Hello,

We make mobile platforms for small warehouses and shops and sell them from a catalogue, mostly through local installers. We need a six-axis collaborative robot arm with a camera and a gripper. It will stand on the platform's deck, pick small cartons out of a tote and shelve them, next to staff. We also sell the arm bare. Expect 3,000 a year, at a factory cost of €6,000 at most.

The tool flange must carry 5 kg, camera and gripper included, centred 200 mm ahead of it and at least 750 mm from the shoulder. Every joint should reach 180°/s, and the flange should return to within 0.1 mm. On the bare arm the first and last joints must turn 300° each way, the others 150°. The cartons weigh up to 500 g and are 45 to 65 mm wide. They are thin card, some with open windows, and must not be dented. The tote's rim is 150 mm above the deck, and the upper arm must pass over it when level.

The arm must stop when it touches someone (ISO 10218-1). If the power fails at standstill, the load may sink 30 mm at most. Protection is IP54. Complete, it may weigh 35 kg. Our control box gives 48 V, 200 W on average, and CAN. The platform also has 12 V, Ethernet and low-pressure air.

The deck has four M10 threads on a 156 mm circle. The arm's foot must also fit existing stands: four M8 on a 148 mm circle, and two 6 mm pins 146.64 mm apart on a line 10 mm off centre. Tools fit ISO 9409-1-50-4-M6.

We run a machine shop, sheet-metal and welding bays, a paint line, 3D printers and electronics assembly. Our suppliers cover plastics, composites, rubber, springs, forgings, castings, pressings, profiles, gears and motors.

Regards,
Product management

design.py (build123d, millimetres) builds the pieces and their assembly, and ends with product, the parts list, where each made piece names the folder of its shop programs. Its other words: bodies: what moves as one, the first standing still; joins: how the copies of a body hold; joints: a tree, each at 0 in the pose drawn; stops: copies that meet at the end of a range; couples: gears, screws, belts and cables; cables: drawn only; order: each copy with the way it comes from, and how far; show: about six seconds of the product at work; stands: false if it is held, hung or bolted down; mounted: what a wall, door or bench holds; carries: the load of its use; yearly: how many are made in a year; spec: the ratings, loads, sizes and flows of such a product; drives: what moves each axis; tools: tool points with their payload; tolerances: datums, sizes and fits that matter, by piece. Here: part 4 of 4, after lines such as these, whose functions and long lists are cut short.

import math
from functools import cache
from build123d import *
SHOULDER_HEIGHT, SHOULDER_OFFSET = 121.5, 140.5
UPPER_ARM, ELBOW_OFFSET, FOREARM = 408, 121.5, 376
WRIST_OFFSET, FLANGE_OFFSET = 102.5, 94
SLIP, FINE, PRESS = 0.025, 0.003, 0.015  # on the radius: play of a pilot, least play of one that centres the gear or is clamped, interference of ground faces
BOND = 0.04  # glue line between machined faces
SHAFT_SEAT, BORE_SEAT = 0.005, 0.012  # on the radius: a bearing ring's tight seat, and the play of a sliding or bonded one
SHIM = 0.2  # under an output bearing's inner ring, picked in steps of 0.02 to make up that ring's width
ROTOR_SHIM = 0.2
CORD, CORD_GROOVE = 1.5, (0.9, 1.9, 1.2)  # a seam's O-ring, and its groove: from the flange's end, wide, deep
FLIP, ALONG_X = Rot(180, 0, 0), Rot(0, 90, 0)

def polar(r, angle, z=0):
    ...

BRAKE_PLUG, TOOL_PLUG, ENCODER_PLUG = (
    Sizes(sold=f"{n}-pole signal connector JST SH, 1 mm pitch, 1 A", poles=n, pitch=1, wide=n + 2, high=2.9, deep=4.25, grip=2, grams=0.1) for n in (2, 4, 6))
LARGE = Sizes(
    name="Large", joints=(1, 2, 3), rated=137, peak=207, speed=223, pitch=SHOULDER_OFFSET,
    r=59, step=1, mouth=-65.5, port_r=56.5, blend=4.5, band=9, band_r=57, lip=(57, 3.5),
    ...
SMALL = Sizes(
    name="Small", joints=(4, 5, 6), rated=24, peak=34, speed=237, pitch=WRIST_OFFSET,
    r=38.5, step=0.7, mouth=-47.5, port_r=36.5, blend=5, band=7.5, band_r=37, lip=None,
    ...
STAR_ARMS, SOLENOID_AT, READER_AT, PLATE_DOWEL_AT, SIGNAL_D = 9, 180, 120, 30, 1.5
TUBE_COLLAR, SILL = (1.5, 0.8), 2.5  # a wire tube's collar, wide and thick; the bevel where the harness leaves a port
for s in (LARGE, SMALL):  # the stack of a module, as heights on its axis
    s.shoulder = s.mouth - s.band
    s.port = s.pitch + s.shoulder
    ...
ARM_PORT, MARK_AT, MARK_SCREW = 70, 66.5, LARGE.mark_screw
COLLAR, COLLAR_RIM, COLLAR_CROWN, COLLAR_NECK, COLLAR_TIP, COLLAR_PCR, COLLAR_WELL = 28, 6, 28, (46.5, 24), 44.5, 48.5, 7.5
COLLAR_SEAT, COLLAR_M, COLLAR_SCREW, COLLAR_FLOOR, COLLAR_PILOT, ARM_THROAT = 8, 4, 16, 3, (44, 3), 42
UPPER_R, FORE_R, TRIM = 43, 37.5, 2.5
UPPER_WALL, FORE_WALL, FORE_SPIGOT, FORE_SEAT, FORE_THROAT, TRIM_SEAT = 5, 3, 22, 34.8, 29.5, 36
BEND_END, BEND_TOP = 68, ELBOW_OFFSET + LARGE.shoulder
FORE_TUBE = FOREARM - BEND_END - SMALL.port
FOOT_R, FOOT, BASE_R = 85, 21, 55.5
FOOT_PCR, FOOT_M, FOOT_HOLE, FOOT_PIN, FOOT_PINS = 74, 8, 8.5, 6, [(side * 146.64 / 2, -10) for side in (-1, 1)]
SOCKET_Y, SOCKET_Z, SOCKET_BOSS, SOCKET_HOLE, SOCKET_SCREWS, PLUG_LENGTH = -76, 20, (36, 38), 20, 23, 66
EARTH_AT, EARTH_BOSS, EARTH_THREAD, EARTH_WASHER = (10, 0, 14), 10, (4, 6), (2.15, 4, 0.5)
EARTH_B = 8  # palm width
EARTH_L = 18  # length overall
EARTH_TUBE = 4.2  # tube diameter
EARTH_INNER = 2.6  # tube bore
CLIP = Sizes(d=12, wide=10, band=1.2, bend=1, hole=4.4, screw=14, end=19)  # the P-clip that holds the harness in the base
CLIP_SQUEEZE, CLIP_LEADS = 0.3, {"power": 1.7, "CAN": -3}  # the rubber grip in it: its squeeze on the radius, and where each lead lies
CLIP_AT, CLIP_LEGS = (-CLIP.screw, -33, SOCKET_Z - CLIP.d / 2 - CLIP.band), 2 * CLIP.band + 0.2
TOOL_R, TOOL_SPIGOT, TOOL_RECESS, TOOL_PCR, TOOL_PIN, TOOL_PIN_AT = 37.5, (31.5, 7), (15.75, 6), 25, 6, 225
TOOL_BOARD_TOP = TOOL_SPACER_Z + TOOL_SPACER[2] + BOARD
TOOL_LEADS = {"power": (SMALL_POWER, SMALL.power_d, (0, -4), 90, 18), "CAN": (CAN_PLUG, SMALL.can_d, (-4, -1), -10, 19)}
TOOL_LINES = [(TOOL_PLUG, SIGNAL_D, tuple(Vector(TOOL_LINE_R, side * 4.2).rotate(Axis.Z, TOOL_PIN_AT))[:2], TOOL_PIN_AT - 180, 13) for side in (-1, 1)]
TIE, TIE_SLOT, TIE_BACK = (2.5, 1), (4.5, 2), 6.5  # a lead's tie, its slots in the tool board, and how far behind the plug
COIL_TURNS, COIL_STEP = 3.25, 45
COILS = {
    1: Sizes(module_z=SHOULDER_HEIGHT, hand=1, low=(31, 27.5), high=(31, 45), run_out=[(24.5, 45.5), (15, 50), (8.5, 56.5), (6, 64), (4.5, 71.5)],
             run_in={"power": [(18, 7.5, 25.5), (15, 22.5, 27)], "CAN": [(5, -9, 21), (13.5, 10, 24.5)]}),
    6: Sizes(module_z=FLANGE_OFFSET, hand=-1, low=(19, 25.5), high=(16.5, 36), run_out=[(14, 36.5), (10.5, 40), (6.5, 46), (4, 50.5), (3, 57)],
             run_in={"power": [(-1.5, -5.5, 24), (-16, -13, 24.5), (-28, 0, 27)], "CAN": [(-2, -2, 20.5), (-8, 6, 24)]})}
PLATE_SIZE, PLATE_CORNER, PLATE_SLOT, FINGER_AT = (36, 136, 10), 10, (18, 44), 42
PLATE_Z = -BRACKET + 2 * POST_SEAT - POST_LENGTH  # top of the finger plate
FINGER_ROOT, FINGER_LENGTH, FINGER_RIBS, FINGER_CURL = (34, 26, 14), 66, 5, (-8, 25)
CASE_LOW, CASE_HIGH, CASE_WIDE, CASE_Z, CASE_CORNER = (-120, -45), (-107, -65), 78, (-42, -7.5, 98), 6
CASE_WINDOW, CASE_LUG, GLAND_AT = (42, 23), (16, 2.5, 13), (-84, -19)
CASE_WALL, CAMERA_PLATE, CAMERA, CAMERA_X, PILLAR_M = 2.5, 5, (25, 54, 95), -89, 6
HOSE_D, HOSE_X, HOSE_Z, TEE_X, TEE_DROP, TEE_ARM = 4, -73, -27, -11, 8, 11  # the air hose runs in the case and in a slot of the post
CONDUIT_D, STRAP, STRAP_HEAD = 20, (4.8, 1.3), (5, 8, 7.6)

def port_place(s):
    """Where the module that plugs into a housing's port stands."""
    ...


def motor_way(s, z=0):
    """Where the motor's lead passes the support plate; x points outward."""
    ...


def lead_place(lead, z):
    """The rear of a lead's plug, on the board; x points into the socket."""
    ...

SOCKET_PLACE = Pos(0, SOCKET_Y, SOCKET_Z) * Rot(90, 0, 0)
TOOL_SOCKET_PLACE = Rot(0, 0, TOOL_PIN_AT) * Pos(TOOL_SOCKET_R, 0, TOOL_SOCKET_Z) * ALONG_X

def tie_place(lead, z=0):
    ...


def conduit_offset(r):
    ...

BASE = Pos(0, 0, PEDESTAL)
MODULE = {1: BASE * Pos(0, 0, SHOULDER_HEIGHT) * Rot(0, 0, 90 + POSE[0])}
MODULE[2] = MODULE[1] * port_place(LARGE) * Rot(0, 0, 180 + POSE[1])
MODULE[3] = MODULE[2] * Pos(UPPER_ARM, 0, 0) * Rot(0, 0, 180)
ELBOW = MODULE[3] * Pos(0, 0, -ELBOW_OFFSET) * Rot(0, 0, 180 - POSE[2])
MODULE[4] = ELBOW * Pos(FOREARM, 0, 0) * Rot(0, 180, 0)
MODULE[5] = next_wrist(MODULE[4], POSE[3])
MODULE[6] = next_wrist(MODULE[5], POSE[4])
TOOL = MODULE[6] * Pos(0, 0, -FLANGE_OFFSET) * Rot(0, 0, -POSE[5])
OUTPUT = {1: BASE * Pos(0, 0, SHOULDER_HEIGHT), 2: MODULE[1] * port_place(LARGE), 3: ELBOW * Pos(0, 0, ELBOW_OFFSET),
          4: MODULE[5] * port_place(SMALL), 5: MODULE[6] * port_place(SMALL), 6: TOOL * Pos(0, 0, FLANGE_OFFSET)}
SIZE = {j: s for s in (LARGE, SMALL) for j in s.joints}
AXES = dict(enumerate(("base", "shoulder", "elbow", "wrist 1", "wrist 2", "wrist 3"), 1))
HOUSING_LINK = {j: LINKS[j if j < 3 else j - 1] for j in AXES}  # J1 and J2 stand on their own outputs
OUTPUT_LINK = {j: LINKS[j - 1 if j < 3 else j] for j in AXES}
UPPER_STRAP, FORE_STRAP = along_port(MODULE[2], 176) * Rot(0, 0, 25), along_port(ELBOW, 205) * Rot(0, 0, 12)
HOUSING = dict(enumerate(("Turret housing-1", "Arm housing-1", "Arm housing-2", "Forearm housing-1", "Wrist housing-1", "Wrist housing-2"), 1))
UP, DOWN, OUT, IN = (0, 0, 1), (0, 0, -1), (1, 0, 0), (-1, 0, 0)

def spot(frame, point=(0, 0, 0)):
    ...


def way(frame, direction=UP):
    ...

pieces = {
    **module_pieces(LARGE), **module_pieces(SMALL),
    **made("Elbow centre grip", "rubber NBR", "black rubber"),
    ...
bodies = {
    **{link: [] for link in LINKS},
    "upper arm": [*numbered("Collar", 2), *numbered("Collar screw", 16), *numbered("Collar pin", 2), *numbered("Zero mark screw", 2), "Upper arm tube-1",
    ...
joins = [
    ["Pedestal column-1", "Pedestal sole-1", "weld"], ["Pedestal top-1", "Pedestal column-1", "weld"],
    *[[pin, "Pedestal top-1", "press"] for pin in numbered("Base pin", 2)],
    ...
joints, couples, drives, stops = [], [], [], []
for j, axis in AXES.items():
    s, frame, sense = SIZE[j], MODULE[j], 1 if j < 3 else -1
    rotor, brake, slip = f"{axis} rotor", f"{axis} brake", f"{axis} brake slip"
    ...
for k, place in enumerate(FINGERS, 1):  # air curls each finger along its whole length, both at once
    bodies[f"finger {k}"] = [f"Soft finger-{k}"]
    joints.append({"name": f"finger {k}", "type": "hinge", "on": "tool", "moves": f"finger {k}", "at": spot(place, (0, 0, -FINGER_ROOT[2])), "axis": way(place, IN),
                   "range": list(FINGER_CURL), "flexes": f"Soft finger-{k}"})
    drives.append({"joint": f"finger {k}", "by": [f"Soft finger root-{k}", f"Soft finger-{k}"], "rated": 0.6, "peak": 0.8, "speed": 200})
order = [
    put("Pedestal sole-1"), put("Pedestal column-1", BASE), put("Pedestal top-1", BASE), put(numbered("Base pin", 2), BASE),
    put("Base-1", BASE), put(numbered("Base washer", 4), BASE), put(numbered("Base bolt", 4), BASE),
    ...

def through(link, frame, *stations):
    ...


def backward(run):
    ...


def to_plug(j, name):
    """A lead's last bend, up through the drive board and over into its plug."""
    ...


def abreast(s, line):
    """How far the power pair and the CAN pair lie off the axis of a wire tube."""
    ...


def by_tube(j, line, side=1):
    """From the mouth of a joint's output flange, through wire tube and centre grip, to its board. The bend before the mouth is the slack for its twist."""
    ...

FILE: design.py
def by_coil(j, line, grip, heading):
    """From a grip under a joint's output flange, round the slack coil, through wire tube and centre grip, to its board.
    Nothing holds the lead between the two grips: the straight length turns with the centre grip, and winds or opens the coil."""
    s, coil, steps = SIZE[j], COILS[j], round(360 * COIL_TURNS / COIL_STEP)
    turns = [[low + (high - low) * k / steps for low, high in zip(coil.low, coil.high)] for k in range(steps + 1)]
    profile, inset = [*turns, *coil.run_out, (abreast(s, "power"), coil.module_z + s.pilot_top)], abreast(s, "power") - abreast(s, line)
    wound = [polar(r - inset, 90 + coil.hand * COIL_STEP * k, z) for k, (r, z) in enumerate(profile, 1 - len(profile))]
    path = Edge.make_spline([grip, *coil.run_in[line], *wound], tangents=[heading, UP], scale=False)
    count = round(path.length / (2 * s.power_d))
    stations = [(path @ (k / count), path % (k / count)) for k in range(count + 1)]
    return through(OUTPUT_LINK[j], OUTPUT[j] * Pos(0, 0, -coil.module_z), *stations) + to_plug(j, f"centre {line}")


def by_port(j, line):
    """From the window of a joint's port, along the motor case, to its board."""
    s = SIZE[j]
    return through(HOUSING_LINK[j], MODULE[j], ((*s.leads[f"port {line}"][2], s.pitch + s.way_z - s.gallery), UP)) + to_plug(j, f"port {line}")


def harness(line):
    """The seven sections of one pair, from the base socket to the tool board."""
    large, small = abreast(LARGE, line), abreast(SMALL, line)
    inlet, clip = (((CLIP_LEADS[line], y, SOCKET_Z), (0, 1, 0)) for y in (SOCKET_Y + 16, CLIP_AT[1] + CLIP.wide / 2))
    lead = TOOL_LEADS[line]
    tie = tie_place(lead, TOOL_BOARD_TOP + lead[0].high / 2)
    runs = [
        through("foot", BASE, inlet) + by_coil(1, line, *clip),
        backward(by_port(1, line)) + by_tube(2, line),
        backward(by_port(2, line)) + through("upper arm", MODULE[2], ((85, 2 * large, large), OUT), ((UPPER_ARM - 85, -2 * large, large), OUT)) + by_port(3, line),
        backward(by_tube(3, line)) + through("forearm", ELBOW, ((60, large, small), OUT), ((FOREARM - 58, large, small), OUT)) + by_port(4, line),
        backward(by_tube(4, line)) + by_port(5, line),
        backward(by_tube(5, line)) + by_port(6, line),
        backward(by_coil(6, line, spot(tie), way(tie, IN))) + through("tool", TOOL * tie, ((TIE_BACK, 0, 0), OUT))]
    return [{"d": s.leads[f"port {line}"][1], "finish": "red rubber" if line == "power" else "violet rubber", "through": run} for s,
            run in zip([LARGE] * 3 + [SMALL] * 4, runs)]


def module_leads(j):
    """Motor, encoder and brake, each to its plug on the joint's own board."""
    s, link, frame = SIZE[j], HOUSING_LINK[j], MODULE[j]
    coil = (-s.pin_at, s.solenoid[0], s.board_top + BRAKE_PLUG.high / 2)
    if s is SMALL:  # potted leaning outward, toward its guide
        phases = through(link, frame * motor_way(s), ((-1.2, 0, s.stack_top + s.winding), (0.55, 0, 1)), ((0, 0, s.wall_z + 1), UP), ((0, 0, s.deck_z - 1), UP))
    else:
        phases = through(link, frame, ((*s.leads["motor"][2], s.stack_top + s.winding), UP)) + to_plug(j, "motor")[:1]
    return [{"d": s.motor_d, "finish": "orange rubber", "through": phases + to_plug(j, "motor")[1:]},
            {"d": SIGNAL_D, "finish": "grey rubber", "through": through(link, frame, ((*s.leads["encoder"][2], s.deck_z + 2), UP)) + to_plug(j, "encoder")[1:]},
            {"d": SIGNAL_D, "finish": "blue rubber", "through": through(link, frame, (coil, (0, 1, 0))) + to_plug(j, "brake")[1:]}]


EARTH_LEAD = [*[(6.6, y, SOCKET_Z - 5.5) for y in (SOCKET_Y + 16, CLIP_AT[1] + CLIP.wide / 2)],
              *[(EARTH_AT[0], y - EARTH_L + EARTH_B / 2, EARTH_AT[2] + EARTH_TUBE / 2) for y in (0, 5)]]
TEE_Z = PLATE_Z - PLATE_SIZE[2] - TEE_DROP
HOSES = [  # from the conduit's end through the camera case and down a slot of the post to the tee, and from there to each finger
    [((GLAND_AT[0] + 4, GLAND_AT[1] + 4, CASE_Z[2] + 2), DOWN), ((GLAND_AT[0] + 4, GLAND_AT[1] + 4, CASE_Z[2] - 6), DOWN),
     ((HOSE_X, -8, CASE_Z[0] + CAMERA_PLATE + CAMERA[2] + 5), DOWN),
     ((HOSE_X, 0, HOSE_Z + 14), DOWN), ((HOSE_X + 14, 0, HOSE_Z), OUT), ((TEE_X - 14, 0, HOSE_Z), OUT), ((TEE_X, 0, HOSE_Z - 14), DOWN),
     ((TEE_X, 0, PLATE_Z + 3.5), DOWN)],
    *[[((TEE_X, side * y, TEE_Z), (0, side, 0)) for y in (TEE_ARM - 2 * HOSE_D, FINGER_AT - FINGER_ROOT[1] / 2 + 2 * HOSE_D)] for side in (-1, 1)]]
CONDUIT = (through("foot", Pos(), ((5, -195, 0), UP), ((-40, -140, 70), (-0.7, 0.7, 0.4)), ((-150, -10, 95), (-0.4, 0.9, 0.1)), ((-175, 145, 215), (0, 0.2, 1)))
           + through("upper arm", Pos(), ((-156, 138, 360), (0.25, -0.3, 1)))
           + through("upper arm", UPPER_STRAP, ((conduit_offset(UPPER_R), 0, 0), (0, 1, 0)))
           + through("upper arm", Pos(), ((18, -68, 555), (-0.15, -0.3, 1)))
           + through("forearm", Pos(), ((-81, -62, 639), (-1, 0.2, 0)))
           + through("forearm", FORE_STRAP, ((conduit_offset(FORE_R), 0, 0), UP))
           + through("forearm", Pos(), ((-317, -38, 591), (-0.85, 0.5, 0.05)), ((-378, 20, 612), (-0.6, 0.7, 0.42)))
           + through("tool", TOOL, ((10, -18, 224), (-1, 0.25, 0)), ((-38, -17, 199), (-0.57, 0, -0.82)), ((-72, -18.5, 151), (-0.57, 0, -0.82)),
                     ((*GLAND_AT, CASE_Z[2] + 16), DOWN), ((*GLAND_AT, CASE_Z[2] + 2), DOWN)))

# Supply, all from the control box through the base plug. Mains, breaker and main fuses stay in that box. On a stop the drives brake first,
# and the box then cuts the 48 V on two channels. Its brake chopper (on at 52 V, 1.2 ohm, 300 W) lies on the arm's side of those contactors,
# and takes what the drives feed back. The plug's earth pin has its own lead and screw in the base.
#   48 V DC, 4 A mean and 42 A peak: the red pair, from board to board (2 x 2.5 mm2 to J3, 2 x 0.75 mm2 beyond). Each wrist board has a 12 A fuse
#   at its inlet, for itself and all beyond it (the first within 3 m of the thinner wire's start, IEC 60204-1 7.2.8); the wrists together are held to 10 A.
#   CAN, 1 Mbit/s: the violet pair, from board to board, terminated on the tool board.
#   On each drive board, from step-down converters: 12 V 0.2 A for the gate drivers, and 3.3 V 0.2 A for processor, CAN and encoder.
# Each joint's drive board serves its own motor (three-phase bridge, 17 A rated and 30 A peak large, 4 A and 12 A small; orange lead),
#   its brake solenoid (low-side switch, chopped to 24 V; blue lead) and both encoders (SPI; grey lead). Without 48 V the brake pins drop.
#   A thermistor at the bridge and an I2t model of the winding cut the current back. J1 and J6 keep their turn count in flash and in the control box.
# Each pair or bundle of loose wires is drawn as one round lead
# The harness has no jacket: its wires are fine-stranded (IEC 60228 class 6) with a thin ETFE wall. In J1's and J6's sections each pair is twisted,
#   wound on a mandrel and heat set as a slack coil; their centre grips go in with the joint at its zero mark, in the middle of its range
# The camera's lead (12 V 0.25 A, Ethernet) and the fingers' air (1 bar, from a valve in the platform) come up the outer conduit.
cables = [
    {"d": 10, "finish": "black rubber", "through": through("foot", BASE * SOCKET_PLACE,
                                                           ((0, 0, PLUG_LENGTH), UP)) + through("foot", Pos(), ((0, -220, 75), DOWN), ((0, -222, 5), DOWN))},
    *harness("power"), *harness("CAN"), *[lead for j in AXES for lead in module_leads(j)],
    *[{"d": SIGNAL_D, "finish": "grey rubber", "through": through("tool", TOOL * TOOL_SOCKET_PLACE, ((0, side, -7), DOWN))
       + through("tool", TOOL * lead_place(lead, TOOL_BOARD_TOP + TOOL_PLUG.high / 2), ((0, 0, 0), OUT))} for side, lead in zip((-1, 1), TOOL_LINES)],
    {"d": CONDUIT_D, "finish": "black plastic", "through": CONDUIT},
    {"d": 6, "finish": "black rubber", "through": through("tool", TOOL, ((*GLAND_AT, CASE_Z[2] + 2), DOWN),
                                                          ((*GLAND_AT, CASE_Z[0] + CAMERA_PLATE + CAMERA[2] + 14), DOWN))},
    *[{"d": HOSE_D, "finish": "light grey plastic", "through": through("tool", TOOL, *run)} for run in HOSES],
    {"d": EARTH_INNER, "finish": "green rubber", "through": through("foot", BASE, *[(point, (0, 1, 0)) for point in EARTH_LEAD])}]


# ---------------------------------------------------------------- tolerances
def fit(r, z, size, position=None, frame=Pos(), ra=0.8):
    return {"at": spot(frame, (-r, 0, z)), "size": size, "ra": ra, **({"position": position} if position else {})}


def level(r, z, band, frame=Pos()):
    """A face whose height over the first datum is held to so much each way."""
    return {"at": spot(frame, (-r, 0, z)), "place": band}


def held(datums, *features, frame=Pos()):
    return {"general": "ISO 2768-mK", "datums": [spot(frame, (-r, 0, z)) for r, z in datums], "features": list(features)}


def neck_datums(s):
    return [(s.spigot_r - 0.7, s.stop_z), (s.spigot_r, s.stop_z + 3)]


def neck_fits(s, frame):
    """The pilot has 0.006 to 0.06 of play, which the seam screws close, and the O-ring 0.25 to 0.3 of squeeze."""
    return [fit(*neck_datums(s)[1], "H7", frame=frame, ra=1.6), fit(s.seal_r, sum(s.groove_z) / 2, "H8", frame=frame)]


def glue_seat(r, z, size, frame=Pos()):
    return fit(r, z, size, frame=frame, ra=3.2)


PORT_FITS = {
    "Turret housing": neck_fits(LARGE, port_place(LARGE)), "Wrist housing": neck_fits(SMALL, port_place(SMALL)),
    "Arm housing": [fit(COLLAR_PILOT[0], ARM_PORT - 2, "H8", frame=ALONG_X, ra=1.6)],
    "Forearm housing": [glue_seat(FORE_SEAT - BOND, SMALL.port + FORE_SPIGOT / 2, "h8", ALONG_X)]}
# The seats of circular spline and front bearing lie in a zone as wide as the module's "coaxial"; each is turned in one chucking with its datum.
tolerances = {}
for s in (LARGE, SMALL):  # the seats that keep the three members of each gear on one axis, and the faces that set springs and code rings
    bearing_z, front_z, between_flats = s.cross_z + s.cross[2] / 2, s.front_z + s.front[2] / 2, Rot(0, 0, 90)
    for name in (HOUSING[j][:-2] for j in s.joints):
        tolerances[name] = held([(s.cup_room + 2, s.disc_z), (s.cross[1] + FINE, bearing_z)],
                                fit(s.cross[1] + FINE, bearing_z, "H6"), fit(s.spline_r + FINE, s.plate_z - 2, "H6", s.coaxial), *PORT_FITS[name])
    tolerances[f"{s.name} front plate"] = held(
        [(s.teeth_r + 2, s.plate_z), (s.spline_r, s.case_z - 1)],
        fit(s.spline_r, s.case_z - 1, "h6"), fit(s.front[1] - SHAFT_SEAT, front_z, "JS6", s.coaxial), fit(s.stator_r + BOND - FINE, s.case_z + 1.5, "h6", s.coaxial),
        level(s.stator_r + 2, s.case_z, 0.03), level(s.front[1] - 0.5, s.front_z, 0.03))
    tolerances[f"{s.name} motor case"] = held(
        [(s.stator_r + 2, s.case_z), (s.stator_r + BOND, s.stack_z)],
        fit(s.stator_r + BOND, s.stack_z, "H6"), fit(s.rear[1] + BORE_SEAT, s.hub_z - 1, "H6", 0.03),
        level(s.rear[1] - 0.8, s.hub_z + s.preload_spring.fitted, 0.05), level(s.hub_r + 2, s.wall_z, 0.1), level(s.sleeve_r - 1.5, s.support_z, 0.04))
    tolerances[f"{s.name} output flange"] = held(
        [(s.cross[0] + 2, s.cross_z - SHIM), (s.cross[0] + SHAFT_SEAT, bearing_z)],
        fit(s.cross[0] + SHAFT_SEAT, bearing_z, "js5"), fit(s.boss[0] - FINE, s.cup_z + 1, "h5", 0.01), fit(s.spigot_r - FINE, s.stop_z + 3, "h6", 0.04),
        fit(s.seal_r - 2 * SLIP, s.stop_z - 0.6, "h8", ra=1.6), fit(s.seal_r - CORD_GROOVE[2], sum(s.groove_z) / 2, "h8", ra=1.6),
        fit(s.tube[1] + BORE_SEAT, s.pilot_top - 3, "H7"))
    tolerances[f"{s.name} motor shaft"] = held(
        [(s.front[0] + 0.6, s.front_z + s.front[2]), (s.front[0] + SHAFT_SEAT, front_z)],
        fit(s.front[0] + SHAFT_SEAT, front_z, "js5"), fit(s.rear[0] + SHAFT_SEAT, s.hub_z - 2, "js5", 0.01), glue_seat(s.rotor_bore - BOND, s.stack_top - 5, "h9"),
        level(s.rear[0] + 0.6, s.rear_z - ROTOR_SHIM, 0.04), level(s.shaft_bore + 0.9, s.shaft_end, 0.1))
    tolerances[f"{s.name} brake hub"] = held(
        [(s.rear[0] + 0.8, s.hub_z), (s.rear[0] + SHAFT_SEAT - PRESS, s.hub_z + 2)],
        fit(s.rear[0] + SHAFT_SEAT - PRESS, s.hub_z + 2, "H6"), fit(s.tail[1] - SHAFT_SEAT, s.tail_z + 2, "JS6", 0.02),
        fit(s.motor_code[0] - FINE, s.code_z + 0.4, "h7", 0.03), level(s.hub_flange[0] - 2, s.code_z, 0.03), level(s.tail[1] - 0.25, s.tail_z, 0.03),
        level(s.hub_flange[0] - 2, s.code_z - s.hub_flange[1], 0.03), level(s.clip[0] + 0.25, s.clip_z, 0.03, between_flats))
    tolerances[f"{s.name} wire tube"] = held(
        [(s.tube[1] + 0.8, s.code_z - TUBE_COLLAR[1]), (s.tube[1] - FINE, s.tail_z)], fit(s.tube[1] - FINE, s.tail_z, "h6"), level(s.tube[1] + 0.8, s.code_z, 0.03))
for name, s, height, more in (
        ("Base", LARGE, SHOULDER_HEIGHT, [fit(FOOT_PIN / 2, FOOT / 2, "H7", frame=Pos(*at), ra=1.6) for at in FOOT_PINS]),
        ("Elbow bend", LARGE, ELBOW_OFFSET, [glue_seat(FORE_SEAT - BOND, BEND_END + FORE_SPIGOT / 2, "h8", ALONG_X)]),
        ("Tool flange", SMALL, FLANGE_OFFSET, [fit(TOOL_SPIGOT[0], TOOL_SPIGOT[1] / 2, "h7"), fit(TOOL_RECESS[0], TOOL_RECESS[1] / 2, "H7"),  # ISO 9409-1
                                               fit(TOOL_PIN / 2, TOOL_PIN / 2, "H7", frame=Pos(*polar(TOOL_PCR, TOOL_PIN_AT)), ra=1.6)])):
    tolerances[name] = held(neck_datums(s), *neck_fits(s, Pos(0, 0, height)), *more, frame=Pos(0, 0, height))
tolerances["Collar"] = held([(LARGE.port_r - 2, 0), (COLLAR_PILOT[0] - BOND, -1)],
                            fit(COLLAR_PILOT[0] - BOND, -1, "h7", ra=1.6), glue_seat(UPPER_R + BOND, COLLAR / 2, "H8"))
tolerances["Upper arm tube"] = held([(UPPER_R - 2, 0), (UPPER_R, COLLAR / 2)], glue_seat(UPPER_R, COLLAR / 2, "h8"))
tolerances["Forearm tube"] = held([(TRIM_SEAT - 0.5, 0), (FORE_SEAT, FORE_SPIGOT / 2)],
                                  *[glue_seat(FORE_SEAT, z, "H8") for z in (FORE_SPIGOT / 2, FORE_TUBE - FORE_SPIGOT / 2)])

product = {
    "name": "Six-axis collaborative robot arm, 5 kg", "yearly": 3000,
    "pieces": pieces, "bodies": bodies, "joins": joins, "joints": joints, "stops": stops, "couples": couples, "drives": drives, "order": order, "cables": cables,
    "tools": [{"on": "Tool flange-1", "at": spot(TOOL), "payload_kg": 5}], "carries": [{"on": ["Tool flange-1"], "newtons": 49}],  # in use, camera and gripper count in the 5 kg
    "tolerances": tolerances, "stands": False, "mounted": ["Pedestal sole-1"],
    "show": [
        {"move": {"shoulder": -8, "elbow": 8, "wrist 1": 18, "finger 1": -8, "finger 2": -8}, "seconds": 0.9},
        {"move": {"finger 1": 18, "finger 2": 18}, "seconds": 0.4},
        {"move": {"shoulder": 12, "elbow": -12, "wrist 1": -22}, "seconds": 0.9},
        {"move": {"base": -95, "shoulder": -15, "elbow": -45, "wrist 1": -28, "wrist 2": -45, "wrist 3": 45}, "seconds": 1.9},
        {"move": {"finger 1": 0, "finger 2": 0}, "seconds": 0.4},
        {"move": {axis: 0 for axis in AXES.values()}, "seconds": 1.9}],
    "spec": {"grams": 24000 + 4500 + 1000,  # the arm, and estimates for the pedestal and for camera and gripper
             "volts": 48, "watts": 200, "ip": 54, "mates": [["Tool flange-1", "PCD 50"], ["Base-1", "PCD 148"]]}}
